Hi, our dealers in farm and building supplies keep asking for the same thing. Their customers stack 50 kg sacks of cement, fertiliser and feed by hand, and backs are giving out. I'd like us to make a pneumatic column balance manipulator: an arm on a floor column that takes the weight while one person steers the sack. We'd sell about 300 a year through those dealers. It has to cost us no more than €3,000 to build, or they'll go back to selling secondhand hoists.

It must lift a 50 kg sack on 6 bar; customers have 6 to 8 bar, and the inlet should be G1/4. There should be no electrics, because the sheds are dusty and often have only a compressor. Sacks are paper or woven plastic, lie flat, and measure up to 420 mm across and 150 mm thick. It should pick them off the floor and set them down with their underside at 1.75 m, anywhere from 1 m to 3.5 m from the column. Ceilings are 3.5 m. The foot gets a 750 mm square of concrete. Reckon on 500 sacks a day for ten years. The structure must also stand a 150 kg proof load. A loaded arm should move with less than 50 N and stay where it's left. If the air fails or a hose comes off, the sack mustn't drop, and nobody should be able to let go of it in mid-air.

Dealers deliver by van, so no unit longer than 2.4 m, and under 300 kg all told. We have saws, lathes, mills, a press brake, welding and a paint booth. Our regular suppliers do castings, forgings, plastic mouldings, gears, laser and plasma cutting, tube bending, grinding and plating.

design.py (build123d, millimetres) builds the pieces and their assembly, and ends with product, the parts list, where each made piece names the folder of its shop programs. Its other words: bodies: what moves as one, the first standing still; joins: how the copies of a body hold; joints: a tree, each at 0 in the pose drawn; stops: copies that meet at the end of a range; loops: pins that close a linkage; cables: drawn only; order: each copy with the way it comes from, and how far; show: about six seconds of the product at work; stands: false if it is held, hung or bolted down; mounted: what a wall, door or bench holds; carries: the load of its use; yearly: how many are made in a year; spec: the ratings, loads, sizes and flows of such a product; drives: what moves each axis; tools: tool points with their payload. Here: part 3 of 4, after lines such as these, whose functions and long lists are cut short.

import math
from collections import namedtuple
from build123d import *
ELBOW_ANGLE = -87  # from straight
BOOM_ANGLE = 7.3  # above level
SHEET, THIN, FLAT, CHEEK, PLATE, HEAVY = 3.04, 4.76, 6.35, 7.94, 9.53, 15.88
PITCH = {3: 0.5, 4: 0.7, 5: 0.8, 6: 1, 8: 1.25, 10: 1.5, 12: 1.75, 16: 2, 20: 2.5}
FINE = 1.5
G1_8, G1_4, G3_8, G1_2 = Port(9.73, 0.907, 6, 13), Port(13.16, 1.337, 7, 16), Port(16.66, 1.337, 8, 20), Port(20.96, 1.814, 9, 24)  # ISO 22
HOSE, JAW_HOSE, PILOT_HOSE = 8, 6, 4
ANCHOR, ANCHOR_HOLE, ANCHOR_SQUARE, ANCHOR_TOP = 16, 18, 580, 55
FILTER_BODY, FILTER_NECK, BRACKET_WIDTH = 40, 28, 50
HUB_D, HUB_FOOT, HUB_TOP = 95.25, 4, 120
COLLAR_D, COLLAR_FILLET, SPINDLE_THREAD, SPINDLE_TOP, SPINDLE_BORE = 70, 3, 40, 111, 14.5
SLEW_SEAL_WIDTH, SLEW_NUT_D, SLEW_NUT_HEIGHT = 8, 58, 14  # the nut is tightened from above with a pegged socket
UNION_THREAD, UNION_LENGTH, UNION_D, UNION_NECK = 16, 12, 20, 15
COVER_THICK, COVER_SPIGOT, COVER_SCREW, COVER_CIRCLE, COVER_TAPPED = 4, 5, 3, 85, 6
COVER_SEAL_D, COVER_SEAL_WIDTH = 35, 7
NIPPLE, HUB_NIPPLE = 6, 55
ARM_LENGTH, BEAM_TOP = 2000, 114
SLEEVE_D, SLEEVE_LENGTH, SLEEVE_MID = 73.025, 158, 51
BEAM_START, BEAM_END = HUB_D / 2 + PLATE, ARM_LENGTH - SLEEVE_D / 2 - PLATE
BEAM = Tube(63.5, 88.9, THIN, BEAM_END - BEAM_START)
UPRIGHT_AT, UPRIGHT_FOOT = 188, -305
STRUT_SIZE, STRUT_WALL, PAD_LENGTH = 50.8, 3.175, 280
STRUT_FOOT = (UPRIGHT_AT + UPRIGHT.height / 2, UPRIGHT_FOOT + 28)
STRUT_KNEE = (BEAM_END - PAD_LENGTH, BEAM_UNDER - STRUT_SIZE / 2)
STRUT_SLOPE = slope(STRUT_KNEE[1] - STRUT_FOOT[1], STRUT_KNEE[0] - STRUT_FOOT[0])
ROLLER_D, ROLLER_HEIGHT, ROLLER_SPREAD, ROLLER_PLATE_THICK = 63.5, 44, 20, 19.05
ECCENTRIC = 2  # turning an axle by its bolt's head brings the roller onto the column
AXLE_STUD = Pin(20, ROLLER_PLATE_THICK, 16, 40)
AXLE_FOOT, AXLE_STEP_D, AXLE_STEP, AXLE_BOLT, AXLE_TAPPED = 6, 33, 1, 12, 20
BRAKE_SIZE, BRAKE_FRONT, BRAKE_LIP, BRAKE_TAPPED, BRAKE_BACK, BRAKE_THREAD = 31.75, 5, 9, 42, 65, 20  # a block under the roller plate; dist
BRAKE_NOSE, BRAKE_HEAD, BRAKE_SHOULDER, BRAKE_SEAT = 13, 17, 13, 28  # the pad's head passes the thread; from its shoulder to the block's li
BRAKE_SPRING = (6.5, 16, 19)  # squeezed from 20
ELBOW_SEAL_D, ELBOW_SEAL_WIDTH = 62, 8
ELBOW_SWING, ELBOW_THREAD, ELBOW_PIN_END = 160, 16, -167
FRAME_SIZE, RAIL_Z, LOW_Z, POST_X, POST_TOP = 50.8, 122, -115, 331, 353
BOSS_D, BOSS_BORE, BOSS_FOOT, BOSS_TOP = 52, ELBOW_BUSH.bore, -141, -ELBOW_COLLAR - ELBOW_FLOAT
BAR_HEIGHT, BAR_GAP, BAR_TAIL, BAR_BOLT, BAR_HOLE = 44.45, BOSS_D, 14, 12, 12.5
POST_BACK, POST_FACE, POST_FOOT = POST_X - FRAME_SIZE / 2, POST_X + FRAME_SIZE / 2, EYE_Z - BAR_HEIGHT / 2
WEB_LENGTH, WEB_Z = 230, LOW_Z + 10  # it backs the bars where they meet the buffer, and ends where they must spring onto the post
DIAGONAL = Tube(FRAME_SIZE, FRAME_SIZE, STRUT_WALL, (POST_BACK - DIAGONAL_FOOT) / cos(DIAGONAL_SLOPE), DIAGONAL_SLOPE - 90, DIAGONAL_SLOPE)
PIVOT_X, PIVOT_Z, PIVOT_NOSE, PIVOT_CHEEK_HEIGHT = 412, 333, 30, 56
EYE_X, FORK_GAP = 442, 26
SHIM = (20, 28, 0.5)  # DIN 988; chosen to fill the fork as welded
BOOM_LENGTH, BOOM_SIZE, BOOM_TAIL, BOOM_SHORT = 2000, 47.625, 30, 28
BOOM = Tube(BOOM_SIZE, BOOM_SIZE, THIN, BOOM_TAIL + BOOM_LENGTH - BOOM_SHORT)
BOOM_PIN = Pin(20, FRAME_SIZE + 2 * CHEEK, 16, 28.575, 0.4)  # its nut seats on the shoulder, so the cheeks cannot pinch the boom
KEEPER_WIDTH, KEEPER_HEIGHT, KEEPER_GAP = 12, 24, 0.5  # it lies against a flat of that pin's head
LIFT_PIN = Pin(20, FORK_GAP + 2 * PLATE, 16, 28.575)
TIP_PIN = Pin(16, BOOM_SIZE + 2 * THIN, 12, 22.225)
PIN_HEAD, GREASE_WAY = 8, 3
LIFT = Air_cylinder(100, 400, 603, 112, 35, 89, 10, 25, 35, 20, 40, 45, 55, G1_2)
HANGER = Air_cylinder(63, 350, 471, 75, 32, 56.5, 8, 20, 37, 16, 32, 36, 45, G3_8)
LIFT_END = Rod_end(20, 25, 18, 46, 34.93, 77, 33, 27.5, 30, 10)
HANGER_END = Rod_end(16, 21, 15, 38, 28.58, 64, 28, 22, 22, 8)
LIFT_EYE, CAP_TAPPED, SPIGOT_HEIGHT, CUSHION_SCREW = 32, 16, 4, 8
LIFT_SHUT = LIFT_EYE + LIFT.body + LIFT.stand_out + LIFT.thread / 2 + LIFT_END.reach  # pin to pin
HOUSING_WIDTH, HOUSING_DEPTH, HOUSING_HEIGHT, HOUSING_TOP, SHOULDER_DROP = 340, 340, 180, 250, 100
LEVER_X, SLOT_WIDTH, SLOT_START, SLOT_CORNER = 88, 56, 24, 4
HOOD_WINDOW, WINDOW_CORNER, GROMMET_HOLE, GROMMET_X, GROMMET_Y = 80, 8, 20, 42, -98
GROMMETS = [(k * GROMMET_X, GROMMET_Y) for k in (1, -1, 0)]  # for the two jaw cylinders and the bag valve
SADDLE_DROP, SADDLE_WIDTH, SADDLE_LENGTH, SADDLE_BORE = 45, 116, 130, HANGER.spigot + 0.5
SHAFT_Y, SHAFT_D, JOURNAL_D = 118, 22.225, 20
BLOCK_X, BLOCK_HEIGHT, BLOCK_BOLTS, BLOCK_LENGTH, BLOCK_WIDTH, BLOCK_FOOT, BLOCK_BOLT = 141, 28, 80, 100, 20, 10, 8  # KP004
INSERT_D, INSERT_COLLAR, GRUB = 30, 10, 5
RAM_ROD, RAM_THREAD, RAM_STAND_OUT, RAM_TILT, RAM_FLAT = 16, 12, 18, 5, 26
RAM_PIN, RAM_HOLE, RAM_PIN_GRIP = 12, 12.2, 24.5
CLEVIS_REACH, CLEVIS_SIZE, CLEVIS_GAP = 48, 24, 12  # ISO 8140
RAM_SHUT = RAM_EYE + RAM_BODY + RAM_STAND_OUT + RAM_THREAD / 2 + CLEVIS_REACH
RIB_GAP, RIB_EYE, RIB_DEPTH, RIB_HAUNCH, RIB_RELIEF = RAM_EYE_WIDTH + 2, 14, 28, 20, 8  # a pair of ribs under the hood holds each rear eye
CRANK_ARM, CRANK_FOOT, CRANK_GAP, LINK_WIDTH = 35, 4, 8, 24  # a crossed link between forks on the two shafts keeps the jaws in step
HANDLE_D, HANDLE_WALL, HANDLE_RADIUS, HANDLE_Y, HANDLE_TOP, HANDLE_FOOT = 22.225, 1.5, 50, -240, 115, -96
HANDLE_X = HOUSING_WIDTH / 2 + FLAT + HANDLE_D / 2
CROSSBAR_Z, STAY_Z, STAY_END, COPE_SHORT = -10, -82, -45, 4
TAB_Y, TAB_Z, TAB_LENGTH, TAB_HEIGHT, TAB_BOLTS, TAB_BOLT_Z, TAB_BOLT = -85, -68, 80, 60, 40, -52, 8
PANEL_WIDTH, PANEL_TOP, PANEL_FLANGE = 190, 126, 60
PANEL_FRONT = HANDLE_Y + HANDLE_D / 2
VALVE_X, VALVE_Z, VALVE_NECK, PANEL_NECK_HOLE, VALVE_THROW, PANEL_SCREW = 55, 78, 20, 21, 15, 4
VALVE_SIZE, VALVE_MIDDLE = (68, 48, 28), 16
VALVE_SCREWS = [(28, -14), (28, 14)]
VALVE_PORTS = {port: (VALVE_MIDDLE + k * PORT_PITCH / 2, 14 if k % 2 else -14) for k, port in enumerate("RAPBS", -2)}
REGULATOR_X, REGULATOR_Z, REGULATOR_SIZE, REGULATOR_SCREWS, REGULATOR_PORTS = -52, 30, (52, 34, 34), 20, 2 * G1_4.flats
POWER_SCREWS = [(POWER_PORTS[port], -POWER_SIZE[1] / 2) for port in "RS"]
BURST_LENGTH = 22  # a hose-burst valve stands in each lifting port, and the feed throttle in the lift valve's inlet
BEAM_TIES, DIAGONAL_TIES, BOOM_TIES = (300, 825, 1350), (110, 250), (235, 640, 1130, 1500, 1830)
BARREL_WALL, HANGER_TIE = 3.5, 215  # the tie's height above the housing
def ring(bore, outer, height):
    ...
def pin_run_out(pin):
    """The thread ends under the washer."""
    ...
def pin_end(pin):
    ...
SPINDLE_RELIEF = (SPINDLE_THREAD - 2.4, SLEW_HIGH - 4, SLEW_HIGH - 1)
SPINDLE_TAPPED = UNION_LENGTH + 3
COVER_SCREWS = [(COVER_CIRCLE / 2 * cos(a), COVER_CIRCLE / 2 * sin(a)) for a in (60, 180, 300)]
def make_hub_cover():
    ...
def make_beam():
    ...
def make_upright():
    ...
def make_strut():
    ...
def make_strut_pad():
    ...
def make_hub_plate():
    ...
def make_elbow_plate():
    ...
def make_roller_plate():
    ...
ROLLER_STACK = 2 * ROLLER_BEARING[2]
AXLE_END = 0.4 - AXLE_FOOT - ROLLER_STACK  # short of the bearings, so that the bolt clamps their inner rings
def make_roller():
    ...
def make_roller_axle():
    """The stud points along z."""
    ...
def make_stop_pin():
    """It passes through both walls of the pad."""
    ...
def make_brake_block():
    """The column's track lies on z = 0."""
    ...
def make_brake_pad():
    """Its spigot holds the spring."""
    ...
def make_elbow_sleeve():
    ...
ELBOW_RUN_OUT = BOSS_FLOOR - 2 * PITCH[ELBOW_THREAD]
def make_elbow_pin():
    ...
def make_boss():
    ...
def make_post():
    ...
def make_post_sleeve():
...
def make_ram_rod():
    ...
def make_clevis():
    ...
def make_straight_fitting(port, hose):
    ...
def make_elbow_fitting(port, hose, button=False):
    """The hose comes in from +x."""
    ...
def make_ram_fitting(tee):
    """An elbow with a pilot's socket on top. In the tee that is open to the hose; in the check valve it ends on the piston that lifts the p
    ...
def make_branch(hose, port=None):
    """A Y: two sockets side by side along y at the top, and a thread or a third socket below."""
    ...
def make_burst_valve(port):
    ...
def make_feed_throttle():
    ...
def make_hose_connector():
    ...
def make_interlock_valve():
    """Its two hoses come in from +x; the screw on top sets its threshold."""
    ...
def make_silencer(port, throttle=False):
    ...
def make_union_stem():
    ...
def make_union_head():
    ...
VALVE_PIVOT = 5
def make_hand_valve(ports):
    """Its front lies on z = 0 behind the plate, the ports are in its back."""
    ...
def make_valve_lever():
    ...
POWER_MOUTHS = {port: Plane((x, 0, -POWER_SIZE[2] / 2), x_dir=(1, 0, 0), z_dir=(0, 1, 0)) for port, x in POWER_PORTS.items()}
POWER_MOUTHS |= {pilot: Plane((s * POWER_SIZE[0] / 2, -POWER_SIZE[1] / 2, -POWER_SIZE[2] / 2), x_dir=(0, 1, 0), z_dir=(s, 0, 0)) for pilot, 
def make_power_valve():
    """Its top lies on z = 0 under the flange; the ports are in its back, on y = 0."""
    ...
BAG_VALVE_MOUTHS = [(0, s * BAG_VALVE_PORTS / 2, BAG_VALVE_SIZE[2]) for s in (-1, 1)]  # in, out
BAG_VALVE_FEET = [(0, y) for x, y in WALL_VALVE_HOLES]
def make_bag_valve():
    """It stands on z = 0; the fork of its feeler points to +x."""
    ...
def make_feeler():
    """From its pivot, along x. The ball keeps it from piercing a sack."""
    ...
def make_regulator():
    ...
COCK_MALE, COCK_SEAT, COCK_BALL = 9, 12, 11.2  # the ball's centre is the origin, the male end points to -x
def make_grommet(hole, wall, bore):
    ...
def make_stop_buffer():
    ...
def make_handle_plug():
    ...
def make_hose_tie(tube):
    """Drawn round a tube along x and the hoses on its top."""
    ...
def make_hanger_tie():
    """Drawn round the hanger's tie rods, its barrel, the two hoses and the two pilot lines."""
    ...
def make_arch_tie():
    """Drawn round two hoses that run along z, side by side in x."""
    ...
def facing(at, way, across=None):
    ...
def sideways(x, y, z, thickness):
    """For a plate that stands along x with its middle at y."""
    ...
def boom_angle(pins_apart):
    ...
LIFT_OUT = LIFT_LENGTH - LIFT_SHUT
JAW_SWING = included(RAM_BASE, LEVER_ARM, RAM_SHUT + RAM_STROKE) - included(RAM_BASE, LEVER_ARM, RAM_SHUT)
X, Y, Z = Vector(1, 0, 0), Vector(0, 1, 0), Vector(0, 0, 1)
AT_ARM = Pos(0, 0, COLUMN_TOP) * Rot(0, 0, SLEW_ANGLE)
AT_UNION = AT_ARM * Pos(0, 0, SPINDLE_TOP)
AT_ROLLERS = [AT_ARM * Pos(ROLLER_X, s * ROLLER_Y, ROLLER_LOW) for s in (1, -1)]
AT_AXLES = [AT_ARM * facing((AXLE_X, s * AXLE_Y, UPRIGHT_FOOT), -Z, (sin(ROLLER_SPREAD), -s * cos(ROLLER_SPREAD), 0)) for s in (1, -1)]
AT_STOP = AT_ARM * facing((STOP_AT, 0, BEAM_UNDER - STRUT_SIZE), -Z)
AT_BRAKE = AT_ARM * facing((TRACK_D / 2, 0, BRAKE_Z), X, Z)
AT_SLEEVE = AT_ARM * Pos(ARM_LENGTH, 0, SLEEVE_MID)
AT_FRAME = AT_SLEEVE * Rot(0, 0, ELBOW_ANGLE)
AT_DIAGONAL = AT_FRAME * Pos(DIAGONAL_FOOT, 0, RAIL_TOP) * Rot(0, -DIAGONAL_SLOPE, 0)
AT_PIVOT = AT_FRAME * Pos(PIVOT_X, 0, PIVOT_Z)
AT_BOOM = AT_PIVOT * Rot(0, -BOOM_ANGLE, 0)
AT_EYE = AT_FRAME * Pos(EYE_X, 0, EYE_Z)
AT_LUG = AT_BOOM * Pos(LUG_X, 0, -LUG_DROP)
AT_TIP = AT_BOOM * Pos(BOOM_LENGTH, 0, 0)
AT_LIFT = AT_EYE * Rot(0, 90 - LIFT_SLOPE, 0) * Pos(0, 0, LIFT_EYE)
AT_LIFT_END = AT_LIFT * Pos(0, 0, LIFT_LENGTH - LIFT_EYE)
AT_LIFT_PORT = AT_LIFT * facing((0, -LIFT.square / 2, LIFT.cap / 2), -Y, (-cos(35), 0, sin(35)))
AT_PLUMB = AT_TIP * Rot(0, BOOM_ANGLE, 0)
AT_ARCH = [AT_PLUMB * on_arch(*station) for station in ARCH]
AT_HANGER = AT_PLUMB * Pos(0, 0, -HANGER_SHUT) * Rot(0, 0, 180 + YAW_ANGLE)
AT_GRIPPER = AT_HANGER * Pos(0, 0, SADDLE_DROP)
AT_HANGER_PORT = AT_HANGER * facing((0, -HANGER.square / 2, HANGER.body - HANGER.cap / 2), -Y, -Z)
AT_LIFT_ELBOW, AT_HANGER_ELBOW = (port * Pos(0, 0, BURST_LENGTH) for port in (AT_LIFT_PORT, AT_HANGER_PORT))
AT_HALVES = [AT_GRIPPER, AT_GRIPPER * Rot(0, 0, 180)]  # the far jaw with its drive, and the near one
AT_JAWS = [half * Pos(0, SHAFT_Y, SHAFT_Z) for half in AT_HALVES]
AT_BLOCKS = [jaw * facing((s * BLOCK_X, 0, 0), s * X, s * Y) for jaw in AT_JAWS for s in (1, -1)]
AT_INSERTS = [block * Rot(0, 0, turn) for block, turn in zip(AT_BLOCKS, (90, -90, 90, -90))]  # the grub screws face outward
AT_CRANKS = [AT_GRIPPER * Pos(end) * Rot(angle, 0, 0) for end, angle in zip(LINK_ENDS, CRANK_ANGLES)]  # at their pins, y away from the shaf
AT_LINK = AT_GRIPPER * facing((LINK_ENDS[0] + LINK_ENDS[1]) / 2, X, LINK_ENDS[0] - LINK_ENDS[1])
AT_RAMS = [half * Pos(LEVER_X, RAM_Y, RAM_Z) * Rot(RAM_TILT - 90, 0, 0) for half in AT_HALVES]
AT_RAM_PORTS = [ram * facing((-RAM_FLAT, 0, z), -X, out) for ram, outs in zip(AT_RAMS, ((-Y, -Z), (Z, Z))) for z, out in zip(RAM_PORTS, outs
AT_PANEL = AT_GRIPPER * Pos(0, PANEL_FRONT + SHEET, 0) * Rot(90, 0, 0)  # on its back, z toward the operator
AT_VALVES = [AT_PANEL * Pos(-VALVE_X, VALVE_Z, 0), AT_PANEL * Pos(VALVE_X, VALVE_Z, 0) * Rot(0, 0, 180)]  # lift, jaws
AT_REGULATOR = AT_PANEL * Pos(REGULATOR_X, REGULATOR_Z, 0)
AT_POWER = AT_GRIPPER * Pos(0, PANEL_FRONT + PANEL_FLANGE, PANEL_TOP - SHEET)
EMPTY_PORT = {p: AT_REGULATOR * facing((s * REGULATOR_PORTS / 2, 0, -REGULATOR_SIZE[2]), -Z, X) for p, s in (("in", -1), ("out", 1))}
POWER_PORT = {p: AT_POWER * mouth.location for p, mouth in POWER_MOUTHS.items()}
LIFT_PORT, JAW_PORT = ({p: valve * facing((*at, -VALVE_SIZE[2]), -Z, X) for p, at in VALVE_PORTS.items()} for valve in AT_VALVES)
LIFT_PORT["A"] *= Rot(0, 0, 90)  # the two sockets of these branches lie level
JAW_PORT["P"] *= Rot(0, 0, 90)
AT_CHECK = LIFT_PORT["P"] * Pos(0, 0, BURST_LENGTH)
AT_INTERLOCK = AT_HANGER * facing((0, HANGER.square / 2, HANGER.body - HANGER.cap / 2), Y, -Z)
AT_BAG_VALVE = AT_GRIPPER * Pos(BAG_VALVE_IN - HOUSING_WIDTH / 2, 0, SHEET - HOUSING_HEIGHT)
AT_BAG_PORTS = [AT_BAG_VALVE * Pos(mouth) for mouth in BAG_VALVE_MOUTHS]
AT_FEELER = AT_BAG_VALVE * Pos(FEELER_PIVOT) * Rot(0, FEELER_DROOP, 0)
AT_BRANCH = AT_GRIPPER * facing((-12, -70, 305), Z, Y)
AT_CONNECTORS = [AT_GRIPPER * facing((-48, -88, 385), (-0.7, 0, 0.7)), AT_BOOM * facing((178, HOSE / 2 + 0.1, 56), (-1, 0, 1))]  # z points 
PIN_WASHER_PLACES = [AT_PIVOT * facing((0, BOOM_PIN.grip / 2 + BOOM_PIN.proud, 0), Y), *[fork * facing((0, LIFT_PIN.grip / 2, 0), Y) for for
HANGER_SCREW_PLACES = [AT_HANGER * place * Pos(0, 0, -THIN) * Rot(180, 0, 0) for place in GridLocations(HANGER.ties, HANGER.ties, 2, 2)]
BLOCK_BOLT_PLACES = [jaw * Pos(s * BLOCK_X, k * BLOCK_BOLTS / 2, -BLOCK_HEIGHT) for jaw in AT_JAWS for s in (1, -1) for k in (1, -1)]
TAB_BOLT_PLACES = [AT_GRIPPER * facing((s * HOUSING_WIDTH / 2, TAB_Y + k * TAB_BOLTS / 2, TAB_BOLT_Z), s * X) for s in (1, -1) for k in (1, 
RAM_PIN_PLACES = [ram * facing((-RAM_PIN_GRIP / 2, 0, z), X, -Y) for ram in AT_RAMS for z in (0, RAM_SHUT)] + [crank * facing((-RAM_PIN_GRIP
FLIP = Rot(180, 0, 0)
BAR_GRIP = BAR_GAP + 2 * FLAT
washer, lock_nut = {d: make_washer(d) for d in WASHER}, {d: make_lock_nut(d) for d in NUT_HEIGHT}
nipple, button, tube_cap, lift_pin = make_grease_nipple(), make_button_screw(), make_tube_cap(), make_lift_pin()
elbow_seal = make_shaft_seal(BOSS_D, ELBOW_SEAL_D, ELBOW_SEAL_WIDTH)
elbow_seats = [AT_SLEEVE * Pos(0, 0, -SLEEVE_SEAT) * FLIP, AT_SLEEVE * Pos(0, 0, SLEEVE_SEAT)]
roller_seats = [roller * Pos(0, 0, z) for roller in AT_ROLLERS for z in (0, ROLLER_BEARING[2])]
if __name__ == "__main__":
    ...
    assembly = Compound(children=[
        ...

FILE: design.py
        AT_ARM * Pos(0, 0, HUB_TOP) * make_hub_cover(),  # Hub cover-1
        AT_ARM * Pos(0, 0, HUB_TOP + COVER_THICK) * FLIP * make_shaft_seal(UNION_D, COVER_SEAL_D, COVER_SEAL_WIDTH),  # Cover seal-1
        *[AT_ARM * Pos(x, y, HUB_TOP + COVER_THICK) * make_cover_screw() for x, y in COVER_SCREWS],  # Cover screw
        AT_UNION * make_union_stem(),  # Rotary union stem-1
        AT_UNION * make_union_head(),  # Rotary union head-1
        AT_ARM * facing((-HUB_D / 2, 0, HUB_NIPPLE), -X) * nipple,  # Grease nipple-1
        AT_ARM * facing((BEAM_START, 0, BEAM_TOP - BEAM.height / 2 - 2), -X, Z) * make_hub_plate(),  # Hub plate-1
        AT_ARM * Pos(BEAM_START, 0, BEAM_TOP - BEAM.height / 2) * make_beam(),  # Beam-1
        AT_ARM * Pos(UPRIGHT_AT, 0, UPRIGHT_FOOT) * Rot(0, -90, 0) * make_upright(),  # Upright-1
        AT_ARM * Pos(STRUT_FOOT[0], 0, STRUT_FOOT[1]) * Rot(0, -STRUT_SLOPE, 0) * make_strut(),  # Strut-1
        AT_ARM * Pos(STRUT_KNEE[0], 0, STRUT_KNEE[1]) * make_strut_pad(),  # Strut pad-1
        AT_ARM * facing((BEAM_END, 0, BEAM_TOP - (BEAM.height + STRUT_SIZE) / 2), X, Z) * make_elbow_plate(),  # Elbow plate-1
        AT_SLEEVE * make_elbow_sleeve(),  # Elbow sleeve-1
        AT_STOP * make_stop_pin(),  # Stop pin-1
        AT_STOP * make_stop_buffer(),  # Stop buffer-1
        AT_ARM * Pos(0, 0, UPRIGHT_FOOT - ROLLER_PLATE_THICK) * make_roller_plate(),  # Roller plate-1
        *[place * make_roller() for place in AT_ROLLERS],  # Roller
        *[place * make_roller_axle() for place in AT_AXLES],  # Roller axle
        *[place * make_roller_inner_ring() for place in roller_seats],  # Roller bearing inner ring
        *[place * make_roller_outer_ring() for place in roller_seats],  # Roller bearing outer ring
        *[place * Pos(0, 0, ROLLER_STACK) * ring(*LARGE_WASHER) for place in AT_ROLLERS],  # Roller washer
        *[place * Pos(0, 0, ROLLER_STACK + LARGE_WASHER[2]) * make_bolt(AXLE_BOLT, 20) for place in AT_ROLLERS],  # Roller bolt
        *[place * Pos(0, 0, AXLE_STUD.grip) * washer[AXLE_STUD.thread] for place in AT_AXLES],  # Axle washer
        *[place * Pos(0, 0, AXLE_STUD.grip + WASHER[AXLE_STUD.thread][2]) * lock_nut[AXLE_STUD.thread] for place in AT_AXLES],  # Axle nut
        AT_BRAKE * make_brake_block(),  # Brake block-1
        AT_BRAKE * make_brake_pad(),  # Brake pad-1
        AT_BRAKE * Pos(0, 0, BRAKE_SEAT) * ring(*BRAKE_SPRING),  # Brake spring-1
        AT_BRAKE * Pos(0, 0, BRAKE_SEAT + BRAKE_SPRING[2] + BRAKE_THREAD) * make_brake_screw(),  # Brake screw-1
        *[place * make_elbow_bush() for place in elbow_seats],  # Elbow bush
        *[AT_SLEEVE * Pos(0, 0, z) * FLIP * elbow_seal for z in (1 + ELBOW_SEAL_WIDTH - SLEEVE_LENGTH / 2, SLEEVE_LENGTH / 2 - 1)],  # Elbow seal
        AT_FRAME * make_elbow_pin(),  # Elbow pin-1
        AT_FRAME * Pos(-FRAME_SIZE / 2, 0, RAIL_Z) * make_rail(),  # Rail-1
        AT_FRAME * Pos(POST_X, 0, POST_FOOT) * Rot(0, -90, 0) * make_post(),  # Post-1
        AT_FRAME * sideways(POST_X, 0, LOW_Z, BAR_GAP) * make_post_sleeve(),  # Post sleeve-1
        AT_DIAGONAL * make_diagonal(),  # Diagonal-1
        AT_FRAME * Pos(POST_X, 0, POST_TOP) * tube_cap,  # Tube cap-1
        AT_FRAME * facing((-FRAME_SIZE / 2, 0, RAIL_Z), -X, Y) * tube_cap,  # Tube cap-2
        *[AT_FRAME * sideways(PIVOT_X, s * (FRAME_SIZE + CHEEK) / 2, PIVOT_Z, CHEEK) * make_pivot_cheek() for s in (1, -1)],  # Pivot cheek
        AT_PIVOT * sideways(-(BOOM_PIN.head + KEEPER_WIDTH) / 2 - KEEPER_GAP, -(BOOM_PIN.grip + FLAT) / 2, 0, FLAT) * make_pin_keeper(),  # Pin keeper-1
        *[AT_EYE * sideways(0, s * (FORK_GAP + PLATE) / 2, 0, PLATE) * make_cylinder_cheek() for s in (1, -1)],  # Cylinder cheek
        AT_FRAME * make_boss(),  # Boss-1
        *[AT_FRAME * sideways(0, s * (BAR_GAP + FLAT) / 2, LOW_Z, FLAT) * make_lower_bar() for s in (1, -1)],  # Lower bar
        AT_FRAME * Pos((BAR_GAP + WEB_LENGTH) / 2, 0, WEB_Z - SHEET / 2) * make_lower_web(),  # Lower web-1
        AT_FRAME * facing((POST_X, BAR_GRIP / 2 + WASHER[BAR_BOLT][2], LOW_Z), Y) * make_bolt(BAR_BOLT, 90),  # Bar bolt-1
        AT_FRAME * facing((POST_X, -BAR_GRIP / 2, LOW_Z), -Y) * washer[BAR_BOLT],  # Washer M12-1
        AT_FRAME * facing((POST_X, -BAR_GRIP / 2 - WASHER[BAR_BOLT][2], LOW_Z), -Y) * lock_nut[BAR_BOLT],  # Lock nut M12-1
        AT_FRAME * facing((0, 0, BOSS_FOOT), -Z) * washer[ELBOW_THREAD],  # Elbow washer-1
        AT_FRAME * facing((0, 0, BOSS_FOOT - WASHER[ELBOW_THREAD][2]), -Z) * lock_nut[ELBOW_THREAD],  # Elbow nut-1
        AT_BOOM * Pos(-BOOM_TAIL, 0, 0) * make_boom(),  # Boom-1
        AT_BOOM * facing((0, 0, 0), Y) * make_boom_sleeve(),  # Boom sleeve-1
        *[AT_BOOM * facing((0, s * BOOM_SIZE / 2, 0), -s * Y) * make_boom_bush() for s in (1, -1)],  # Boom bush
        *[AT_LUG * Rot(0, 90, 0) * sideways(0, s * (FORK_GAP + PLATE) / 2, 0, PLATE) * make_rod_lug() for s in (1, -1)],  # Rod lug
        *[AT_TIP * sideways(0, s * (BOOM_SIZE + THIN) / 2, 0, THIN) * make_tip_cheek() for s in (1, -1)],  # Tip cheek
        AT_PIVOT * facing((0, -BOOM_PIN.grip / 2, 0), Y, Z) * make_boom_pin(),  # Boom pin-1
        AT_PIVOT * facing((0, -BOOM_PIN.grip / 2 - PIN_HEAD, 0), -Y) * nipple,  # Grease nipple-2
        *[fork * facing((0, -LIFT_PIN.grip / 2, 0), Y, X) * lift_pin for fork in (AT_EYE, AT_LUG)],  # Lift pin
        *[fork * facing((0, s * FORK_GAP / 2, 0), -s * Y) * ring(*SHIM) for fork in (AT_EYE, AT_LUG) for s in (1, -1)],  # Shim
        *[place * washer[LIFT_PIN.thread] for place in PIN_WASHER_PLACES],  # Pin washer
        *[place * Pos(0, 0, WASHER[LIFT_PIN.thread][2]) * lock_nut[LIFT_PIN.thread] for place in PIN_WASHER_PLACES],  # Pin nut
        AT_TIP * facing((0, -TIP_PIN.grip / 2, 0), Y, X) * make_tip_pin(),  # Tip pin-1
        *[AT_TIP * facing((0, s * BOOM_SIZE / 2, 0), -s * Y) * make_tip_spacer() for s in (1, -1)],  # Tip spacer
        AT_TIP * facing((0, TIP_PIN.grip / 2, 0), Y) * washer[TIP_PIN.thread],  # Washer M12-2
        AT_TIP * facing((0, TIP_PIN.grip / 2 + WASHER[TIP_PIN.thread][2], 0), Y) * lock_nut[TIP_PIN.thread],  # Lock nut M12-2
        AT_FRAME * facing((POST_X, BAR_GRIP / 2, LOW_Z), Y) * washer[BAR_BOLT],  # Washer M12-3
        AT_LIFT * make_barrel(LIFT),  # Lift cylinder barrel-1
        AT_LIFT * make_lift_rear_cap(),  # Lift cylinder rear cap-1
        AT_EYE * make_rod_end_ball(LIFT_END),  # Lift cylinder eye ball-1
        AT_LIFT * make_front_cap(LIFT),  # Lift cylinder front cap-1
        *[AT_LIFT * place * make_tie_rod(LIFT) for place in GridLocations(LIFT.ties, LIFT.ties, 2, 2)],  # Lift cylinder tie rod
        AT_LIFT * Pos(0, 0, LIFT_OUT) * make_piston_rod(LIFT),  # Lift cylinder rod-1
        AT_LIFT * Pos(0, 0, LIFT_OUT + LIFT.body + LIFT.stand_out) * make_nut(LIFT.thread, LIFT.thread / 2),  # Lift jam nut-1
        AT_LIFT_END * make_rod_end(LIFT_END),  # Lift rod end-1
        AT_LIFT_END * make_rod_end_ball(LIFT_END),  # Lift rod end ball-1
        AT_LIFT_PORT * make_burst_valve(G1_2),  # Lift burst valve-1
        AT_LIFT_ELBOW * make_elbow_fitting(G1_2, HOSE, button=True),  # Lift bleed valve-1
        AT_LIFT * facing((0, -LIFT.square / 2, LIFT.body - LIFT.cap / 2), -Y) * make_silencer(G1_2, throttle=True),  # Raising throttle-1
        AT_PLUMB * make_rod_end(HANGER_END),  # Hanger rod end-1
        AT_PLUMB * make_rod_end_ball(HANGER_END),  # Hanger rod end ball-1
        AT_HANGER * Pos(0, 0, HANGER.body + HANGER.stand_out) * make_nut(HANGER.thread, HANGER.thread / 2),  # Hanger jam nut-1
        AT_HANGER * make_piston_rod(HANGER),  # Hanger cylinder rod-1
        AT_HANGER * make_barrel(HANGER),  # Hanger cylinder barrel-1
        AT_HANGER * make_hanger_rear_cap(),  # Hanger cylinder rear cap-1
        AT_HANGER * make_hanger_front_cap(),  # Hanger cylinder front cap-1
        *[AT_HANGER * place * make_tie_rod(HANGER) for place in GridLocations(HANGER.ties, HANGER.ties, 2, 2)],  # Hanger cylinder tie rod
        AT_HANGER_PORT * make_burst_valve(G3_8),  # Hanger burst valve-1
        AT_HANGER_ELBOW * make_elbow_fitting(G3_8, HOSE),  # Hanger elbow-1
        AT_HANGER * facing((0, -HANGER.square / 2, HANGER.cap / 2), -Y, X) * make_silencer(G3_8, throttle=True),  # Hanger breather-1
        AT_INTERLOCK * make_interlock_valve(),  # Interlock valve-1
        *[place * ring(*RIBBED_WASHER) for place in HANGER_SCREW_PLACES],  # Hanger lock washer
        *[place * Pos(0, 0, RIBBED_WASHER[2]) * make_cap_screw(20) for place in HANGER_SCREW_PLACES],  # Hanger screw
        AT_GRIPPER * make_hood(),  # Hood-1
        AT_HALVES[0] * Pos(HOUSING_WIDTH / 2, 0, 0) * make_right_wall(),  # Right wall-1
        AT_HALVES[1] * Pos(HOUSING_WIDTH / 2, 0, 0) * make_left_wall(),  # Left wall-1
        AT_GRIPPER * make_saddle(),  # Saddle-1
        *[half * Pos(0, -SADDLE_LENGTH / 2, 0) * Rot(90, 0, 0) * make_saddle_end() for half in AT_HALVES],  # Saddle end

        *[half * facing((LEVER_X + s * (RIB_GAP + SHEET) / 2 - SHEET / 2, 0, 0), X, Y) * make_ram_rib() for half in AT_HALVES for s in (1, -1)],  # Ram rib
        *[AT_GRIPPER * Pos(x, y, 0) * make_grommet(GROMMET_HOLE, SHEET, 15) for x, y in GROMMETS],  # Hood grommet
        *[place * make_jaw() for place in AT_JAWS],  # Jaw
        *[place * Rot(0, 90, 0) * make_jaw_shaft() for place in AT_JAWS],  # Jaw shaft
        *[place * facing((LEVER_X - PLATE / 2, 0, 0), X, Y) * make_jaw_lever() for place in AT_JAWS],  # Jaw lever
        *[place * facing((s * LEVER_X - THIN / 2, 0, 0), X, Y) * make_jaw_rib() for place in AT_JAWS for s in (1, -1)],  # Jaw rib
        *[place * facing((s * (CRANK_GAP + CHEEK) / 2 - CHEEK / 2, 0, 0), X, Y) * make_jaw_crank() for place in AT_CRANKS for s in (1, -1)],  # Jaw crank
        AT_LINK * Pos(0, 0, -FLAT / 2) * make_jaw_link(),  # Jaw link-1
        *[place * make_pillow_block() for place in AT_BLOCKS],  # Pillow block
        *[place * make_block_insert() for place in AT_INSERTS],  # Pillow block insert
        *[place * facing((0, -JOURNAL_D / 2 - GRUB, GRUB_AT), -Y) * make_grub_screw() for place in AT_INSERTS],  # Grub screw
        *[place * Pos(0, 0, BLOCK_FOOT) * make_bolt(BLOCK_BOLT, 25) for place in BLOCK_BOLT_PLACES],  # Bolt M8
        *[place * Pos(0, 0, -SHEET) * FLIP * lock_nut[BLOCK_BOLT] for place in BLOCK_BOLT_PLACES],  # Lock nut M8
        *[place * make_ram_barrel() for place in AT_RAMS],  # Jaw cylinder barrel
        *[place * make_ram_rod() for place in AT_RAMS],  # Jaw cylinder rod
        *[place * Pos(0, 0, RAM_SHOULDER) * make_nut(RAM_THREAD, RAM_THREAD / 2) for place in AT_RAMS],  # Clevis jam nut
        *[place * Pos(0, 0, RAM_SHUT) * make_clevis() for place in AT_RAMS],  # Clevis
        *[place * make_ram_pin() for place in RAM_PIN_PLACES],  # Ram pin
        *[place * Pos(0, 0, RAM_PIN_GRIP) * make_e_clip() for place in RAM_PIN_PLACES],  # E-clip
        *[place * make_ram_fitting(tee=False) for place in AT_RAM_PORTS[::2]],  # Ram elbow
        *[place * make_ram_fitting(tee=True) for place in AT_RAM_PORTS[1::2]],  # Ram tee
        AT_BAG_VALVE * make_bag_valve(),  # Bag valve-1
        AT_FEELER * make_feeler(),  # Bag valve feeler-1
        AT_BAG_PORTS[0] * make_elbow_fitting(G1_4, HOSE),  # Bag valve elbow-1
        AT_BAG_PORTS[1] * make_silencer(G1_4),  # Bag valve silencer-1
        AT_GRIPPER * Pos(0, HANDLE_Y, 0) * make_handle(),  # Handle-1
        AT_GRIPPER * Pos(0, HANDLE_Y, CROSSBAR_Z) * make_crossbar(),  # Crossbar-1
        *[AT_GRIPPER * Pos(s * HANDLE_X, HANDLE_Y, STAY_Z) * Rot(0, 0, 90) * make_handle_stay() for s in (1, -1)],  # Handle stay
        *[AT_GRIPPER * facing((s * HOUSING_WIDTH / 2, TAB_Y, TAB_Z), s * X, s * Y) * make_handle_tab() for s in (1, -1)],  # Handle tab
        *[AT_GRIPPER * Pos(s * HANDLE_X, HANDLE_Y, HANDLE_FOOT) * make_handle_plug() for s in (1, -1)],  # Handle plug
        *[AT_GRIPPER * facing((s * HANDLE_X, STAY_END, STAY_Z), -Y) * make_handle_plug() for s in (1, -1)],  # Handle plug
        *[place * Pos(0, 0, FLAT) * washer[TAB_BOLT] for place in TAB_BOLT_PLACES],  # Tab washer
        *[place * Pos(0, 0, FLAT + WASHER[TAB_BOLT][2]) * make_cap_screw(25) for place in TAB_BOLT_PLACES],  # Tab screw
        *[place * Pos(0, 0, -SHEET) * FLIP * lock_nut[TAB_BOLT] for place in TAB_BOLT_PLACES],  # Lock nut M8
        AT_GRIPPER * Pos(0, PANEL_FRONT, 0) * make_valve_plate(),  # Valve plate-1
        AT_VALVES[0] * make_hand_valve("RPA"),  # Lift valve-1
        AT_VALVES[0] * Pos(0, 0, VALVE_PIVOT) * make_valve_lever(),  # Lift valve lever-1
        AT_VALVES[1] * make_hand_valve("RPSAB"),  # Jaw valve-1
        AT_VALVES[1] * Pos(0, 0, VALVE_PIVOT) * make_valve_lever(),  # Jaw valve lever-1
        AT_REGULATOR * make_regulator(),  # Empty regulator-1
        AT_POWER * make_power_valve(),  # Jaw power valve-1
        *[AT_PANEL * Pos(x, y, SHEET) * button for x, y in PANEL_SCREWS],  # Panel screw
        *[AT_GRIPPER * Pos(x, PANEL_FRONT + y, PANEL_TOP) * button for x, y in FLANGE_SCREWS],  # Panel screw
        *[AT_BAG_VALVE * Pos(x, y, -SHEET) * FLIP * button for x, y in BAG_VALVE_FEET],  # Panel screw
        *[place * make_straight_fitting(G1_4, HOSE) for place in EMPTY_PORT.values()],  # Straight fitting
        *[JAW_PORT[p] * make_straight_fitting(G1_8, PILOT_HOSE) for p in "AB"],  # Pilot fitting
        *[POWER_PORT[p] * make_elbow_fitting(G1_8, PILOT_HOSE) for p in ("shut", "open")],  # Pilot elbow
        *[JAW_PORT[p] * make_silencer(G1_8) for p in "RS"],  # Silencer
        LIFT_PORT["R"] * make_silencer(G1_8, throttle=True),  # Lowering throttle-1
        *[POWER_PORT[p] * make_silencer(G1_8, throttle=True) for p in "RS"],  # Jaw throttle
        *[place * make_branch(HOSE, G1_8) for place in (POWER_PORT["P"], JAW_PORT["P"], LIFT_PORT["A"])],  # Supply branch
        *[POWER_PORT[p] * make_branch(JAW_HOSE, G1_8) for p in "AB"],  # Jaw branch
        LIFT_PORT["P"] * Rot(0, 0, -90) * make_feed_throttle(),  # Feed throttle-1
        AT_CHECK * make_straight_fitting(G1_8, HOSE),  # Check valve-1
        AT_BRANCH * make_branch(HOSE),  # Lift branch-1
        *[place * make_hose_connector() for place in AT_CONNECTORS],  # Hose connector
        *[AT_ARM * Pos(x, 0, BEAM_TOP - BEAM.height / 2) * make_hose_tie(BEAM) for x in BEAM_TIES],  # Beam tie
        *[AT_DIAGONAL * Pos(x, 0, 0) * make_hose_tie(DIAGONAL) for x in DIAGONAL_TIES],  # Frame tie
        *[AT_BOOM * Pos(x, 0, 0) * make_hose_tie(BOOM) for x in BOOM_TIES],  # Boom tie
        *[place * make_arch_tie() for place in AT_ARCH[::2]],  # Arch tie
        AT_GRIPPER * Pos(0, 0, HANGER_TIE) * make_hanger_tie(),  # Hanger tie-1
    ])


# The product

def point(frame, x=0, y=0, z=0):
    return [round(v, 3) for v in (frame * Pos(x, y, z)).position]


def way(frame, direction):
    return [round(v, 6) for v in (frame * Pos(Vector(direction).normalized())).position - frame.position]


def copies(name, last=1, first=1):
    return [f"{name}-{k}" for k in range(first, last + 1)]


def one_each(*names):
    return [f"{name}-1" for name in names]


def thread(male, d, pitch, start, end):
    return {"male": male, "d": d, "pitch": pitch, "from": list(start), "to": list(end)}


def stud_thread(port):
    return [thread(True, port.d, port.pitch, (0, 0, 0), (0, 0, -port.length))]


def port_thread(port, mouth, inward):
    return thread(False, port.d, port.pitch, mouth, Vector(mouth) + inward * (port.length + 2))


def bought(name, material, finish, grams, threads=()):
    return {"bought": name, "material": material, "finish": finish, "grams": grams, **({"threads": list(threads)} if threads else {})}


def fitting(name, port, grams, finish="black plastic"):
    return bought(name, "brass", finish, grams, stud_thread(port))


def cylinder_parts(name, c, sold_as, grams):
    barrel, rear, front, tie, rod = grams
    mounts = [thread(False, c.tie, PITCH[c.tie], (s * c.ties / 2, k * c.ties / 2, 0), (s * c.ties / 2, k * c.ties / 2, c.cap)) for s in (1, -1) for k in (1, -1)]
    return {
        f"{name} barrel": bought(sold_as, "aluminium", "anodised aluminium", barrel),
        f"{name} rear cap": bought(sold_as, "aluminium", "black paint", rear, [port_thread(c.port, (0, -c.square / 2, c.cap / 2), Y), *mounts]),
        f"{name} front cap": bought(sold_as, "aluminium", "black paint", front, [port_thread(c.port, (0, -c.square / 2, c.body - c.cap / 2), Y)]),
        f"{name} tie rod": bought(sold_as, "zinc steel", "zinc steel", tie, [thread(True, c.tie, PITCH[c.tie], (0, 0, CAP_TAPPED + 1), (0, 0, c.cap))]),
        f"{name} rod": bought(sold_as, "chromed steel C45", "chrome", rod, [thread(True, c.thread, FINE, (0, 0, c.body + c.stand_out), (0, 0, c.body + c.stand_out + c.screwed))])}


def rod_end_parts(name, e, sold_as, grams):
    return {name: bought(sold_as, "zinc steel", "zinc steel", grams[0], [thread(False, e.bore, FINE, (0, 0, -e.reach), (0, 0, e.tapped - e.reach))]),
            f"{name} ball": bought(sold_as, "bearing steel", "chrome", grams[1])}


def bearing_parts(name, sold_as, grams):
    return {f"{name} {part}": bought(sold_as, "bearing steel 100Cr6", "ground steel", g) for part, g in zip(("cup", "cone"), grams)}


def panel_threads(places):
    return [thread(False, PANEL_SCREW, PITCH[PANEL_SCREW], (x, y, 0), (x, y, -10)) for x, y in places]


def port_valve(sold_as, port, material, finish, grams):
    return bought(sold_as, material, finish, grams, [*stud_thread(port), port_thread(port, (0, 0, BURST_LENGTH), -Z)])


def valve_parts(name, ports, sold_as):
    threads = [port_thread(G1_8, (*VALVE_PORTS[p], -VALVE_SIZE[2]), Z) for p in ports] + panel_threads(VALVE_SCREWS)
    return {name: bought(sold_as, "aluminium", "anodised aluminium", 190, threads), f"{name} lever": bought(sold_as, "PA6", "black plastic", 20)}


RED = "#c8141c paint"
S235, S355, ALLOY = "mild steel S235", "structural steel S355", "alloy steel 42CrMo4"
MADE = {
    **dict.fromkeys(["Gusset", "Column ring", "Filter bracket", "Tube cap", "Pin keeper", "Handle", "Crossbar", "Handle stay", "Handle tab", "Valve plate", "Brake block"], (S235, RED)),
    **dict.fromkeys(["Base plate", "Column", "Column head", "Column cap", "Hub", "Hub plate", "Beam", "Upright", "Strut", "Strut pad", "Elbow plate", "Elbow sleeve", "Stop pin", "Roller plate", "Rail", "Post", "Post sleeve",
                     "Diagonal", "Pivot cheek", "Cylinder cheek", "Boss", "Lower bar", "Lower web", "Boom", "Boom sleeve", "Rod lug", "Tip cheek",
                     "Hood", "Right wall", "Left wall", "Saddle", "Ram rib", "Jaw", "Jaw shaft", "Jaw lever", "Jaw rib", "Jaw crank", "Jaw link", "Elbow pin"], (S355, RED)),
    **dict.fromkeys(["Spindle", "Slew spacer", "Backing ring"], (S355, "steel")),
    "Roller axle": (ALLOY, "zinc steel"),  # from bar that is sold quenched and tempered, 650 MPa at yield
    **dict.fromkeys(["Boom pin", "Lift pin", "Tip pin"], ("steel C45", "zinc steel")),
    "Roller": ("steel C45", "#dcc895 zinc"),  # yellow passivated
    "Tip spacer": (S235, "zinc steel"), "Hub cover": (S235, "blackened steel"), "Boom bush": ("phosphor bronze", "bronze"), "Saddle end": (S355, RED),
    "Brake pad": ("PA6", "black plastic")}
STANDARD = {
    "Anchor washer": "ISO7089 M16", "Anchor nut": "ISO4032 M16", "Cover screw": "ISO4762 M3x8", "Panel screw": "ISO7380 M4x10",
    "Roller bolt": "ISO4017 M12x20", "Axle washer": "ISO7089 M16", "Axle nut": "ISO7040 M16",
    "Bar bolt": "ISO4017 M12x90", "Washer M12": "ISO7089 M12", "Lock nut M12": "ISO7040 M12", "Elbow washer": "ISO7089 M16", "Elbow nut": "ISO7040 M16",
    "Pin washer": "ISO7089 M16", "Pin nut": "ISO7040 M16", "Lift jam nut": "ISO4035 M20x1.5", "Hanger jam nut": "ISO4035 M16x1.5", "Clevis jam nut": "ISO4035 M12x1.25",
    "Hanger screw": "ISO4762 M8x20", "Grub screw": "ISO4026 M5x5", "Bolt M8": "ISO4017 M8x25", "Lock nut M8": "ISO7040 M8", "E-clip": "DIN6799 10",
    "Tab screw": "ISO4762 M8x25", "Tab washer": "ISO7089 M8"}
UNPLATED = ("Anchor", "Elbow", "Cover screw", "Hanger screw", "Tab screw", "Grub screw", "E-clip")
RAM_NAME = "round air cylinder 50 x 75 with rear eye and elastic end buffers, 1178 N at 6 bar"
UNION_NAME = "rotary air union M16x1.5, push-in 8 at both ends, 10 bar"
COCK_NAME = "venting mini ball valve G1/4, male to female, T handle, 15 bar"
LIFT_NAME = "tie-rod air cylinder 100 x 400 with stop tube and spherical rear eye, cushioned, 4712 N at 6 bar"
ROLLER_BEARING_NAME = "sealed double-row ball bearing 3205-2RS, 25 x 52 x 20.6, static rating 14.3 kN"
BAG_VALVE_NAME = "mechanical air valve 2/2 G1/4 with rod lever, normally open, shuts after 8 deg, 1000 l/min, 10 bar"
BLOCK_NAME = "pillow block ball bearing KP004, shaft 20"
PIECES = {
    **{name: {"folder": name.lower().replace(" ", "_"), "material": material, "finish": finish} for name, (material, finish) in MADE.items()},
    **{name: {"bought": size, **({} if name.startswith(UNPLATED) else {"finish": "zinc steel"})} for name, size in STANDARD.items()},
    "Anchor": bought("resin anchor stud M16, grade 8.8, its end above the floor", "steel", "blackened steel", 85, [thread(True, ANCHOR, PITCH[ANCHOR], (0, 0, ANCHOR_TOP), (0, 0, 0))]),
    "Filter regulator": bought("filter regulator G1/4, 5 micron, 0.5 to 8.5 bar", "aluminium", "grey paint", 260, [
        *[port_thread(G1_4._replace(length=9), (0, s * FILTER_BODY / 2, -FILTER_BODY / 2), -s * Y) for s in (1, -1)],
        port_thread(G1_8, (FILTER_BODY / 2, 0, -FILTER_BODY / 2), -X), thread(True, FILTER_NECK, 1, (0, 0, 0), (0, 0, 14))]),
    "Filter nut": bought("panel nut M28x1", "brass", "nickel", 15, [thread(False, FILTER_NECK, 1, (0, 0, 0), (0, 0, 6))]),
    "Gauge": fitting("air gauge for a filter regulator, dial 40, 10 bar, G1/8", G1_8, 72, "black paint"),
    "Shut-off valve": bought(COCK_NAME, "brass", "nickel", 62, [
        thread(True, G1_4.d, G1_4.pitch, (-COCK_SEAT, 0, 0), (-COCK_SEAT - COCK_MALE, 0, 0)), thread(False, G1_4.d, G1_4.pitch, (COCK_SEAT + COCK_MALE, 0, 0), (COCK_SEAT, 0, 0))]),
    "Shut-off handle": bought(COCK_NAME, "aluminium", "red paint", 7),
    **dict.fromkeys(["Outlet elbow", "Bag valve elbow"], fitting("push-in elbow G1/4, 8 mm tube, 10 bar", G1_4, 22)),
    "Column grommet": {**bought("push-in rubber bush for a 25 mm hole, bore 10, 7.5 mm wall", "rubber", "black rubber", 7), "flexible": True},
    "Hood grommet": {**bought("push-in rubber bush for a 20 mm hole, bore 15, 3 mm wall", "rubber", "black rubber", 2.2), "flexible": True},
    **bearing_parts("Foot bearing", "taper roller bearing 32912, 60 x 85 x 17", (100, 185)),
    **bearing_parts("Slew bearing", "taper roller bearing 32009, 45 x 75 x 20", (112, 228)),
    "Hub circlip": bought("bore circlip DIN 472 75 x 2.5, groove 78 x 2.65", "spring steel", "blackened spring steel", 21),
    "Elbow bush": bought("flanged composite plain bush 45 x 50 x 26, steel-backed PTFE, flange 58", "steel", "steel", 88),
    **{f"Roller bearing {part} ring": bought(ROLLER_BEARING_NAME, "bearing steel 100Cr6", "ground steel", grams) for part, grams in (("inner", 55), ("outer", 125))},
    "Roller washer": bought("large or penny washer ISO7093 M12, 37 x 3, zinc steel", "mild steel", "zinc steel", 22.2),
    "Shim": bought("shim ring 20 x 28 x 0.5, steel, DIN 988", "steel strip, cold rolled", "steel", 1.2),
    "Hanger lock washer": bought("ribbed safety washer for M8, 8.4 x 13 x 0.8", "spring steel", "blackened steel", 0.5),
    "Slew seal": bought("rotary shaft seal 70 x 85 x 8, type A, nbr", "rubber", "black rubber", 29),
    "Cover seal": bought("rotary shaft seal 20 x 35 x 7, type A, nbr", "rubber", "black rubber", 9),
    "Elbow seal": bought("rotary shaft seal 52 x 62 x 8, type A, nbr", "rubber", "black rubber", 15),
    "Slew nut": bought("self-locking slotted bearing nut M40x1.5 with nylon insert, 58 x 14", "steel", "zinc steel", 110, [thread(False, SPINDLE_THREAD, FINE, (0, 0, 0), (0, 0, SLEW_NUT_HEIGHT))]),
    "Rotary union stem": bought(UNION_NAME, "brass", "nickel", 55, [thread(True, UNION_THREAD, FINE, (0, 0, 0), (0, 0, -UNION_LENGTH))]),
    "Rotary union head": bought(UNION_NAME, "brass", "nickel", 50),
    "Grease nipple": bought("cone-head lubricator M6, straight", "zinc steel", "zinc steel", 3.1, [thread(True, NIPPLE, PITCH[NIPPLE], (0, 0, -5.5), (0, 0, 0))]),
    "Stop buffer": bought("rubber buffer sleeve 70 x 30 x 40, 70 Shore A", "rubber", "black rubber", 150),
    "Brake spring": bought("polyurethane spring 16 x 6.5 x 20, 90 Shore A", "rubber", "black rubber", 4.5),
    "Brake screw": bought("hexagon socket set screw M20 x 20 with nylon patch", "steel", "blackened steel", 38, [thread(True, BRAKE_THREAD, PITCH[BRAKE_THREAD], (0, 0, 0), (0, 0, -BRAKE_THREAD))]),
    **cylinder_parts("Lift cylinder", LIFT, LIFT_NAME, (1590, 1200, 1150, 365, 3100)),
    "Lift cylinder eye ball": bought(LIFT_NAME, "bearing steel", "chrome", 94),
    **cylinder_parts("Hanger cylinder", HANGER, "tie-rod air cylinder 63 x 350 with a second front port, cushioned, pulls 1682 N at 6 bar", (800, 440, 470, 180, 1450)),
    **rod_end_parts("Lift rod end", LIFT_END, "female rod end M20 x 1.5, right-hand, bore 20, 42.5 kN", (286, 94)),
    **rod_end_parts("Hanger rod end", HANGER_END, "female rod end M16 x 1.5, right-hand, bore 16, 28.5 kN", (157, 53)),
    "Lift burst valve": port_valve("self-resetting hose-burst valve G1/2, male to female, shuts at 400 l/min at 6 bar, 1.2 mm bypass, 10 bar", G1_2, "aluminium", "black paint", 40),
    "Lift bleed valve": fitting("push-in elbow with push-button bleed valve G1/2, 8 mm tube, 10 bar", G1_2, 65),
    "Raising throttle": fitting("exhaust throttle with sintered bronze silencer G1/2", G1_2, 48, "bronze"),
    "Hanger burst valve": port_valve("self-resetting hose-burst valve G3/8, male to female, shuts at 300 l/min, 0.4 mm bypass, 10 bar", G3_8, "aluminium", "black paint", 29),
    "Hanger elbow": fitting("push-in elbow G3/8, 8 mm tube, 10 bar", G3_8, 32),
    "Hanger breather": fitting("exhaust throttle with sintered bronze silencer G3/8", G3_8, 32, "bronze"),
    "Pillow block": bought(BLOCK_NAME, "zinc", "dark grey paint", 190),
    "Pillow block insert": bought(BLOCK_NAME, "bearing steel", "ground steel", 75, [thread(False, GRUB, PITCH[GRUB], (0, -INSERT_D / 2, GRUB_AT), (0, -JOURNAL_D / 2, GRUB_AT))]),
    "Jaw cylinder barrel": bought(RAM_NAME, "aluminium", "dark grey paint", 430, [port_thread(G1_8, (-RAM_FLAT, 0, z), X) for z in RAM_PORTS]),
    "Jaw cylinder rod": bought(RAM_NAME, "chromed steel C45", "chrome", 270, [thread(True, RAM_THREAD, 1.25, (0, 0, RAM_SHOULDER), (0, 0, RAM_SHOULDER + 24))]),
    "Clevis": bought("rod clevis ISO 8140, M12x1.25, pin 12", "zinc steel", "zinc steel", 105, [thread(False, RAM_THREAD, 1.25, (0, 0, -CLEVIS_REACH), (0, 0, -CLEVIS_REACH / 2))]),
    "Ram pin": bought("headed pin 12 with clip groove, grip 24.5, hardened", "zinc steel", "zinc steel", 30),
    "Ram elbow": fitting("pilot-operated check valve, push-in elbow G1/8, 6 mm tube, 4 mm pilot, with manual vent, 10 bar", G1_8, 26),
    "Ram tee": fitting("push-in run tee G1/8, 6 mm and 4 mm tubes, 10 bar", G1_8, 15),
    "Bag valve": bought(BAG_VALVE_NAME, "aluminium", "dark grey paint", 160, [
        *[port_thread(G1_4, mouth, -Z) for mouth in BAG_VALVE_MOUTHS], *[thread(False, PANEL_SCREW, PITCH[PANEL_SCREW], (x, y, 0), (x, y, 10)) for x, y in BAG_VALVE_FEET]]),
    "Bag valve feeler": bought(BAG_VALVE_NAME, "stainless steel 304", "black plastic", 32),
    "Bag valve silencer": fitting("sintered bronze silencer G1/4", G1_4, 14, "bronze"),
    "Handle plug": bought("rubber plug for 22 mm tube", "rubber", "black rubber", 4),
    **valve_parts("Lift valve", "RPA", "hand lever air valve 3/3 G1/8, closed centre, spring-centred, 10 bar"),
    **valve_parts("Jaw valve", "RPSAB", "hand lever air valve 5/3 G1/8, vented centre, spring-centred, 10 bar"),
    "Empty regulator": bought("back-pressure air regulator G1/4, 0.5 to 8 bar, 1000 l/min", "aluminium", "black paint", 170, [
        *[port_thread(G1_4, (s * REGULATOR_PORTS / 2, 0, -REGULATOR_SIZE[2]), Z) for s in (1, -1)],
        *panel_threads([(s * REGULATOR_SCREWS / 2, k * REGULATOR_SCREWS / 2) for s in (1, -1) for k in (1, -1)])]),
    "Jaw power valve": bought("air-piloted valve 5/2 G1/8, two pilots, stays where it was put, 10 bar", "aluminium", "anodised aluminium", 205, [
        *[port_thread(G1_8, mouth.origin, -mouth.z_dir) for mouth in POWER_MOUTHS.values()], *panel_threads(POWER_SCREWS)]),
    "Interlock valve": fitting("threshold air valve 3/2, screw-in G1/8, two 4 mm tubes, passes below 1.5 bar, 10 bar", G1_8, 35),
    "Feed throttle": port_valve("needle throttle G1/8, male to female, 10 bar", G1_8, "brass", "nickel", 22),
    "Check valve": fitting("push-in fitting with check valve G1/8, 8 mm tube, straight, flow from the tube, 10 bar", G1_8, 16, "nickel"),
    **dict.fromkeys(["Lowering throttle", "Jaw throttle"], fitting("exhaust throttle with sintered bronze silencer G1/8", G1_8, 14, "bronze")),
    "Pilot fitting": fitting("push-in fitting G1/8, 4 mm tube, straight, 10 bar", G1_8, 9, "nickel"),
    "Pilot elbow": fitting("push-in elbow G1/8, 4 mm tube, 10 bar", G1_8, 10),
    "Straight fitting": fitting("push-in fitting G1/4, 8 mm tube, straight, 10 bar", G1_4, 18, "nickel"),
    "Silencer": fitting("sintered bronze silencer G1/8", G1_8, 7, "bronze"),
    "Supply branch": fitting("push-in Y fitting G1/8, two 8 mm tubes, 10 bar", G1_8, 22),
    "Jaw branch": fitting("push-in Y fitting G1/8, two 6 mm tubes, 10 bar", G1_8, 17),
    "Lift branch": bought("push-in Y connector, three 8 mm tubes, 10 bar", "PBT", "black plastic", 12),
    "Hose connector": bought("straight push-in connector, two 8 mm tubes, 10 bar", "PBT", "black plastic", 9),
    **{name: {**bought("cable tie 4.8 x 370, nylon, 220 N", "pa66", "black plastic", 2.3), "flexible": True} for name in ("Beam tie", "Frame tie", "Boom tie")},
    "Hanger tie": {**bought("cable tie 4.8 x 370, nylon, 220 N", "pa66", "natural white nylon", 2.3), "flexible": True},
    "Arch tie": {**bought("cable tie 2.5 x 100, nylon, 80 N", "pa66", "natural white nylon", 0.3), "flexible": True}}
PIECES["Hanger cylinder front cap"]["threads"].append(port_thread(G1_8, (0, HANGER.square / 2, HANGER.body - HANGER.cap / 2), -Y))
PIECES["Spindle"]["threads"] = [thread(True, SPINDLE_THREAD, FINE, (0, 0, SPINDLE_RELIEF[2]), (0, 0, SPINDLE_TOP)), thread(False, UNION_THREAD, FINE, (0, 0, SPINDLE_TOP), (0, 0, SPINDLE_TOP - SPINDLE_TAPPED))]
for name, pin in (("Boom pin", BOOM_PIN), ("Lift pin", LIFT_PIN), ("Tip pin", TIP_PIN), ("Roller axle", AXLE_STUD)):
    PIECES[name]["threads"] = [thread(True, pin.thread, PITCH[pin.thread], (0, 0, pin_run_out(pin)), (0, 0, pin_end(pin)))]
PIECES["Elbow pin"]["threads"] = [thread(True, ELBOW_THREAD, PITCH[ELBOW_THREAD], (0, 0, ELBOW_RUN_OUT), (0, 0, ELBOW_PIN_END))]
PIECES["Brake block"]["threads"] = [thread(False, BRAKE_THREAD, PITCH[BRAKE_THREAD], (0, 0, BRAKE_BACK), (0, 0, BRAKE_TAPPED))]
PIECES["Roller axle"]["threads"].append(thread(False, AXLE_BOLT, PITCH[AXLE_BOLT], (ECCENTRIC, 0, AXLE_END), (ECCENTRIC, 0, AXLE_END + AXLE_TAPPED)))

LIFT_BODY = one_each("Lift cylinder barrel", "Lift cylinder rear cap", "Lift cylinder front cap") + copies("Lift cylinder tie rod", 4)
HANGER_BODY = one_each("Hanger cylinder barrel", "Hanger cylinder rear cap", "Hanger cylinder front cap") + copies("Hanger cylinder tie rod", 4)
PANEL_FITTINGS = ([c for name in ("Silencer", "Jaw throttle", "Straight fitting", "Pilot fitting", "Pilot elbow", "Jaw branch") for c in copies(name, 2)]
                  + copies("Supply branch", 3) + one_each("Lowering throttle", "Check valve", "Feed throttle"))
SIDES = list(zip((1, 2), ("far", "near"), AT_JAWS, AT_RAMS))
BODIES = {
    "base": one_each("Base plate", "Column"),
    "swing arm": one_each("Hub", "Foot bearing cup", "Slew bearing cup", "Hub circlip", "Backing ring", "Slew seal", "Hub cover", "Cover seal", "Rotary union head", "Grease nipple", "Hub plate", "Beam", "Upright", "Strut", "Strut pad", "Elbow plate", "Elbow sleeve", "Stop pin", "Stop buffer", "Roller plate", "Brake block", "Brake pad", "Brake spring", "Brake screw")
    + [c for name in ("Roller axle", "Roller washer", "Roller bolt", "Axle washer", "Axle nut", "Elbow bush", "Elbow seal") for c in copies(name, 2)]
    + copies("Cover screw", 3) + copies("Roller bearing inner ring", 4) + copies("Beam tie", len(BEAM_TIES)),
    **{f"roller {k}": [f"Roller-{k}", *copies("Roller bearing outer ring", 2 * k, 2 * k - 1)] for k in (1, 2)},
    "frame": one_each("Elbow pin", "Rail", "Post", "Post sleeve", "Diagonal", "Pin keeper", "Boss", "Lower web", "Bar bolt", "Washer M12", "Lock nut M12", "Elbow washer", "Elbow nut")
    + one_each("Boom pin", "Lift pin", "Lift cylinder eye ball") + ["Grease nipple-2", "Washer M12-3"]
    + [c for name in ("Tube cap", "Pivot cheek", "Cylinder cheek", "Lower bar", "Shim", "Pin washer", "Pin nut", "Frame tie") for c in copies(name, 2)],
    "boom": one_each("Boom", "Boom sleeve", "Tip pin", "Lift rod end ball", "Hanger rod end ball") + ["Lift pin-2", "Shim-3", "Shim-4", "Pin washer-3", "Pin nut-3", "Washer M12-2", "Lock nut M12-2", "Arch tie-1", "Hose connector-2"]
    + [c for name in ("Boom bush", "Rod lug", "Tip cheek", "Tip spacer") for c in copies(name, 2)] + copies("Boom tie", len(BOOM_TIES)),
    "lift barrel": LIFT_BODY + one_each("Lift burst valve", "Lift bleed valve", "Raising throttle"),
    "lift rod": one_each("Lift cylinder rod", "Lift jam nut", "Lift rod end"),
    "hanger rod": one_each("Hanger cylinder rod", "Hanger jam nut", "Hanger rod end") + ["Arch tie-2"],
    "gripper": HANGER_BODY + one_each("Hanger burst valve", "Hanger elbow", "Hanger breather", "Hanger tie", "Hood", "Right wall", "Left wall", "Saddle", "Handle", "Crossbar", "Valve plate")
    + one_each("Lift valve", "Jaw valve", "Empty regulator", "Jaw power valve", "Interlock valve", "Bag valve", "Bag valve elbow", "Bag valve silencer") + PANEL_FITTINGS
    + one_each("Lift branch", "Hose connector") + ["Arch tie-3"]  # these three only hang in their hoses beside the hanger
    + [c for name in ("Saddle end", "Handle stay", "Handle tab") for c in copies(name, 2)] + copies("Hood grommet", len(GROMMETS))
    + [c for name in ("Hanger screw", "Hanger lock washer", "Ram rib", "Pillow block", "Handle plug", "Tab screw", "Tab washer") for c in copies(name, 4)]
    + copies("Bolt M8", 8) + copies("Lock nut M8", 12) + copies("Panel screw", 12) + ["Ram pin-1", "Ram pin-3", "E-clip-1", "E-clip-3"],
    **{f"{side} jaw": [f"Jaw-{k}", f"Jaw shaft-{k}", f"Jaw lever-{k}", f"Ram pin-{k + 4}", f"E-clip-{k + 4}"]
       + [c for name in ("Jaw rib", "Jaw crank", "Pillow block insert", "Grub screw") for c in copies(name, 2 * k, 2 * k - 1)] for k, side, *_ in SIDES},
    "jaw link": ["Jaw link-1"],
    **{f"{side} ram barrel": [f"Jaw cylinder barrel-{k}", f"Ram elbow-{k}", f"Ram tee-{k}"] for k, side, *_ in SIDES},
    **{f"{side} ram rod": [f"Jaw cylinder rod-{k}", f"Clevis jam nut-{k}", f"Clevis-{k}", f"Ram pin-{2 * k}", f"E-clip-{2 * k}"] for k, side, *_ in SIDES},
    "lift lever": ["Lift valve lever-1"], "jaw lever": ["Jaw valve lever-1"], "feeler": ["Bag valve feeler-1"], "shut-off handle": ["Shut-off handle-1"]}


def joined(how, these, those):
    return [[a, b, how] for a in these for b in those]


def welds(*chain):
    return [[f"{a}-1", f"{b}-1", "weld"] for a, b in zip(chain, chain[1:])]


JOINS = [  # all welds are MIG
    *welds("Base plate", "Column", "Column head", "Column cap", "Spindle"), *welds("Column ring", "Column head"), *welds("Column", "Filter bracket"), *joined("weld", copies("Gusset", 4), one_each("Base plate", "Column")),
    *welds("Hub", "Hub plate", "Beam", "Upright", "Strut", "Strut pad", "Elbow plate", "Elbow sleeve"), *welds("Elbow plate", "Beam", "Strut pad", "Stop pin"), *welds("Upright", "Roller plate", "Brake block"),
    *welds("Elbow pin", "Rail", "Post", "Diagonal", "Rail"), ["Tube cap-1", "Post-1", "weld"], ["Tube cap-2", "Rail-1", "weld"],
    *joined("weld", copies("Pivot cheek", 2) + copies("Cylinder cheek", 2) + ["Post sleeve-1"], ["Post-1"]), ["Pin keeper-1", "Pivot cheek-2", "weld"], *joined("weld", copies("Lower bar", 2), one_each("Boss", "Lower web")),
    *joined("weld", ["Boom sleeve-1"] + copies("Rod lug", 2) + copies("Tip cheek", 2), ["Boom-1"]),
    *joined("weld", one_each("Right wall", "Left wall", "Saddle") + copies("Ram rib", 4), ["Hood-1"]), *joined("weld", copies("Saddle end", 2), ["Hood-1", "Saddle-1", "Ram rib-2", "Ram rib-4"]),
    *[[f"{name}-{k}", f"Jaw-{k}", "weld"] for name in ("Jaw shaft", "Jaw lever") for k in (1, 2)],
    *[[f"{a}-{n}", f"{b}-{(n + 1) // 2}", "weld"] for a, b in (("Jaw crank", "Jaw shaft"), ("Jaw rib", "Jaw shaft"), ("Jaw rib", "Jaw")) for n in range(1, 5)],
    *welds("Handle", "Crossbar", "Valve plate", "Handle"), *joined("weld", copies("Handle stay", 2), ["Handle-1"]), *[[f"Handle stay-{k}", f"Handle tab-{k}", "weld"] for k in (1, 2)],
    *joined("press", one_each("Foot bearing cup", "Slew bearing cup", "Slew seal"), ["Hub-1"]), ["Cover seal-1", "Hub cover-1", "press"], *joined("press", copies("Elbow bush", 2) + copies("Elbow seal", 2), ["Elbow sleeve-1"]),
    ["Hub circlip-1", "Hub-1", "snap"], ["Hanger tie-1", "Hanger cylinder barrel-1", "tie"],
    *[[f"Roller bearing outer ring-{k}", f"Roller-{(k + 1) // 2}", "press"] for k in range(1, 5)],
    *joined("press", copies("Boom bush", 2), ["Boom sleeve-1"]), ["Stop buffer-1", "Stop pin-1", "press"], ["Brake spring-1", "Brake pad-1", "press"], *joined("press", copies("Handle plug", 2), ["Handle-1"]), *[[f"Handle plug-{k + 2}", f"Handle stay-{k}", "press"] for k in (1, 2)],
    *[[f"E-clip-{k}", f"Ram pin-{k}", "snap"] for k in range(1, 7)], ["Column grommet-1", "Column-1", "snap"], *joined("snap", copies("Hood grommet", len(GROMMETS)), ["Hood-1"]),
    *joined("tie", copies("Beam tie", len(BEAM_TIES)), ["Beam-1"]), *joined("tie", copies("Frame tie", len(DIAGONAL_TIES)), ["Diagonal-1"]), *joined("tie", copies("Boom tie", len(BOOM_TIES)), ["Boom-1"])]


def joint(name, kind, on, moves, frame, axis, **more):
    return {"name": name, "type": kind, "on": on, "moves": moves, "at": point(frame), "axis": way(frame, axis), **more}


BOOM_RANGE = [round(boom_angle(LIFT_SHUT) - BOOM_ANGLE + 0.01, 2), round(boom_angle(LIFT_SHUT + LIFT.stroke) - BOOM_ANGLE - 0.01, 2)]
ELBOW_RANGE = [-ELBOW_SWING - ELBOW_ANGLE, ELBOW_SWING - ELBOW_ANGLE]
JAW_SHUT = round(JAW_SWING - 0.01, 2)
